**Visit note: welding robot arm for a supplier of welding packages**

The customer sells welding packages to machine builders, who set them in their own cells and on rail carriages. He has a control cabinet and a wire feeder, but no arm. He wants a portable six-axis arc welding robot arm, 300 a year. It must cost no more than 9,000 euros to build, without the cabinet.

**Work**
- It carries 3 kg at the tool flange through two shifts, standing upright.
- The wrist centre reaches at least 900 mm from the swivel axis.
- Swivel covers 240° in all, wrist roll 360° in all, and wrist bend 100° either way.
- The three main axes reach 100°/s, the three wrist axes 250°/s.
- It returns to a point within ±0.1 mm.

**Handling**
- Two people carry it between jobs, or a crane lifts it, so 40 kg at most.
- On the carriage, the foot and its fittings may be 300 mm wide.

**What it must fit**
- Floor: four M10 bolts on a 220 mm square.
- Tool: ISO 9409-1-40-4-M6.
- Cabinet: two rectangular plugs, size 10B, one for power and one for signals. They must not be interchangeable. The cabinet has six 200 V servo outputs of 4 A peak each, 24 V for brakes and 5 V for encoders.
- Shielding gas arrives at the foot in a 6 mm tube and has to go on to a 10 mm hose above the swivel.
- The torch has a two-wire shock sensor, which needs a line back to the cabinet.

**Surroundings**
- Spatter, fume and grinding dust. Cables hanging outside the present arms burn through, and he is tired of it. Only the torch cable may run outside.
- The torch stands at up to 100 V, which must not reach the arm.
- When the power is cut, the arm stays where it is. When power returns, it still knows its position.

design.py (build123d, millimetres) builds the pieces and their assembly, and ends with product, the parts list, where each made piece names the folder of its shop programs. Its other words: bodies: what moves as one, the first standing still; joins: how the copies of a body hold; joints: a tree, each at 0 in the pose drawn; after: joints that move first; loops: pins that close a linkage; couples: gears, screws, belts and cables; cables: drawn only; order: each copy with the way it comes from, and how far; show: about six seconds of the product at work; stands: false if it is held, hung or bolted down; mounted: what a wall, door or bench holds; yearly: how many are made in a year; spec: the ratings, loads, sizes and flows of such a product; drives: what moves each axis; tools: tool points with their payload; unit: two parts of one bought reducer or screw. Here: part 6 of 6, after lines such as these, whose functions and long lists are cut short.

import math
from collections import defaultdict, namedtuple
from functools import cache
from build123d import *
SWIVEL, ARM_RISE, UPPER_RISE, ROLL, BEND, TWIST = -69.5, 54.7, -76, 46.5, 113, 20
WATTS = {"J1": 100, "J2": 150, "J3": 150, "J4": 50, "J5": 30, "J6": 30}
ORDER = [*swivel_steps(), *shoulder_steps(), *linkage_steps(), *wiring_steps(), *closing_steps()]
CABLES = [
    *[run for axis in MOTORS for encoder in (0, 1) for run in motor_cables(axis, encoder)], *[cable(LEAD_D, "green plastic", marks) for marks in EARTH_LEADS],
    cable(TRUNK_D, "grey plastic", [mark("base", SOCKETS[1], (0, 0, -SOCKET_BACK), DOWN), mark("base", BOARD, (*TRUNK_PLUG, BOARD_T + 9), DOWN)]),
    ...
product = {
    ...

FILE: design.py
    # The amplifiers, the fused 24 V and 5 V supplies and the stop circuit stand in the control cabinet; its stop button cuts the amplifiers and drops the brakes.
    # Power socket: six three-phase 200 V amplifier outputs (SERVO_AMPS rated, PEAK_AMPS peak: 3.3 A at most), six 24 V 0.3 A brake outputs, a 24 V pair for a torch's
    #   shock sensor, and earth to the stud in the base. A cable with three phases, the brake's pair and earth runs from it to each motor's six-pole connector (0.5 mm2 to J1 to J3,
    #   0.25 mm2 to J4 to J6). A 1.5 mm2 earth lead runs from the stud to a lug in the turret, the lower arm, the upper arm and the fork.
    # Signal socket: 5 V 0.7 A and six serial pairs, by the trunk cable to the backup board. The board adds a 1.1 A resettable fuse and a 3.6 V cell, which keeps the turn counts,
    #   and a screened six-core cable runs from each of its seven-way plugs to an encoder's nine-pole connector. Each screen has a pin of its own in these and in the arm connector (42 of its 55).
    #   On the board the screens meet, and go to earth by its four plated screw holes and by the trunk's screen, which ends on the signal socket's earth contact.
    # The sensor's pair has a cable of its own, which ends on a socket in the fork; its cap stays on until a torch is fitted.
    # Shielding gas runs from the inlet through J1 into the hose on the turret; its valve belongs to the wire feeder.
    # Mastering: a 3 mm pin enters the zero holes of J2 at 0 (through the right cheek), of J3 at -90 (under the left elbow cap) and of J5 at 0 (under the left wrist cover);
    #   a gauge with two such pins enters those of J1, J4 and J6 at 0.
    "cables": CABLES,
    "order": ORDER,
    "show": [
        {"move": {"J3": 48, "J2": -8, "J4": -ROLL, "J5": -52}, "seconds": 1.3},
        {"move": {"J1": 140, "J6": 140}, "seconds": 2.4, "steady": True},
        {"move": {"J2": 25, "J3": 55, "J4": 30, "J5": -110}, "seconds": 1.2},
        {"move": {"J1": 0, "J2": 0, "J3": 0, "J4": 0, "J5": 0, "J6": 0}, "seconds": 1.6}],
    "stands": False,
    "mounted": ["Base-1"],
    "spec": {"grams": 31000, "watts": sum(WATTS.values()), "mates": [["Tool flange-1", "PCD 40"]]},
}
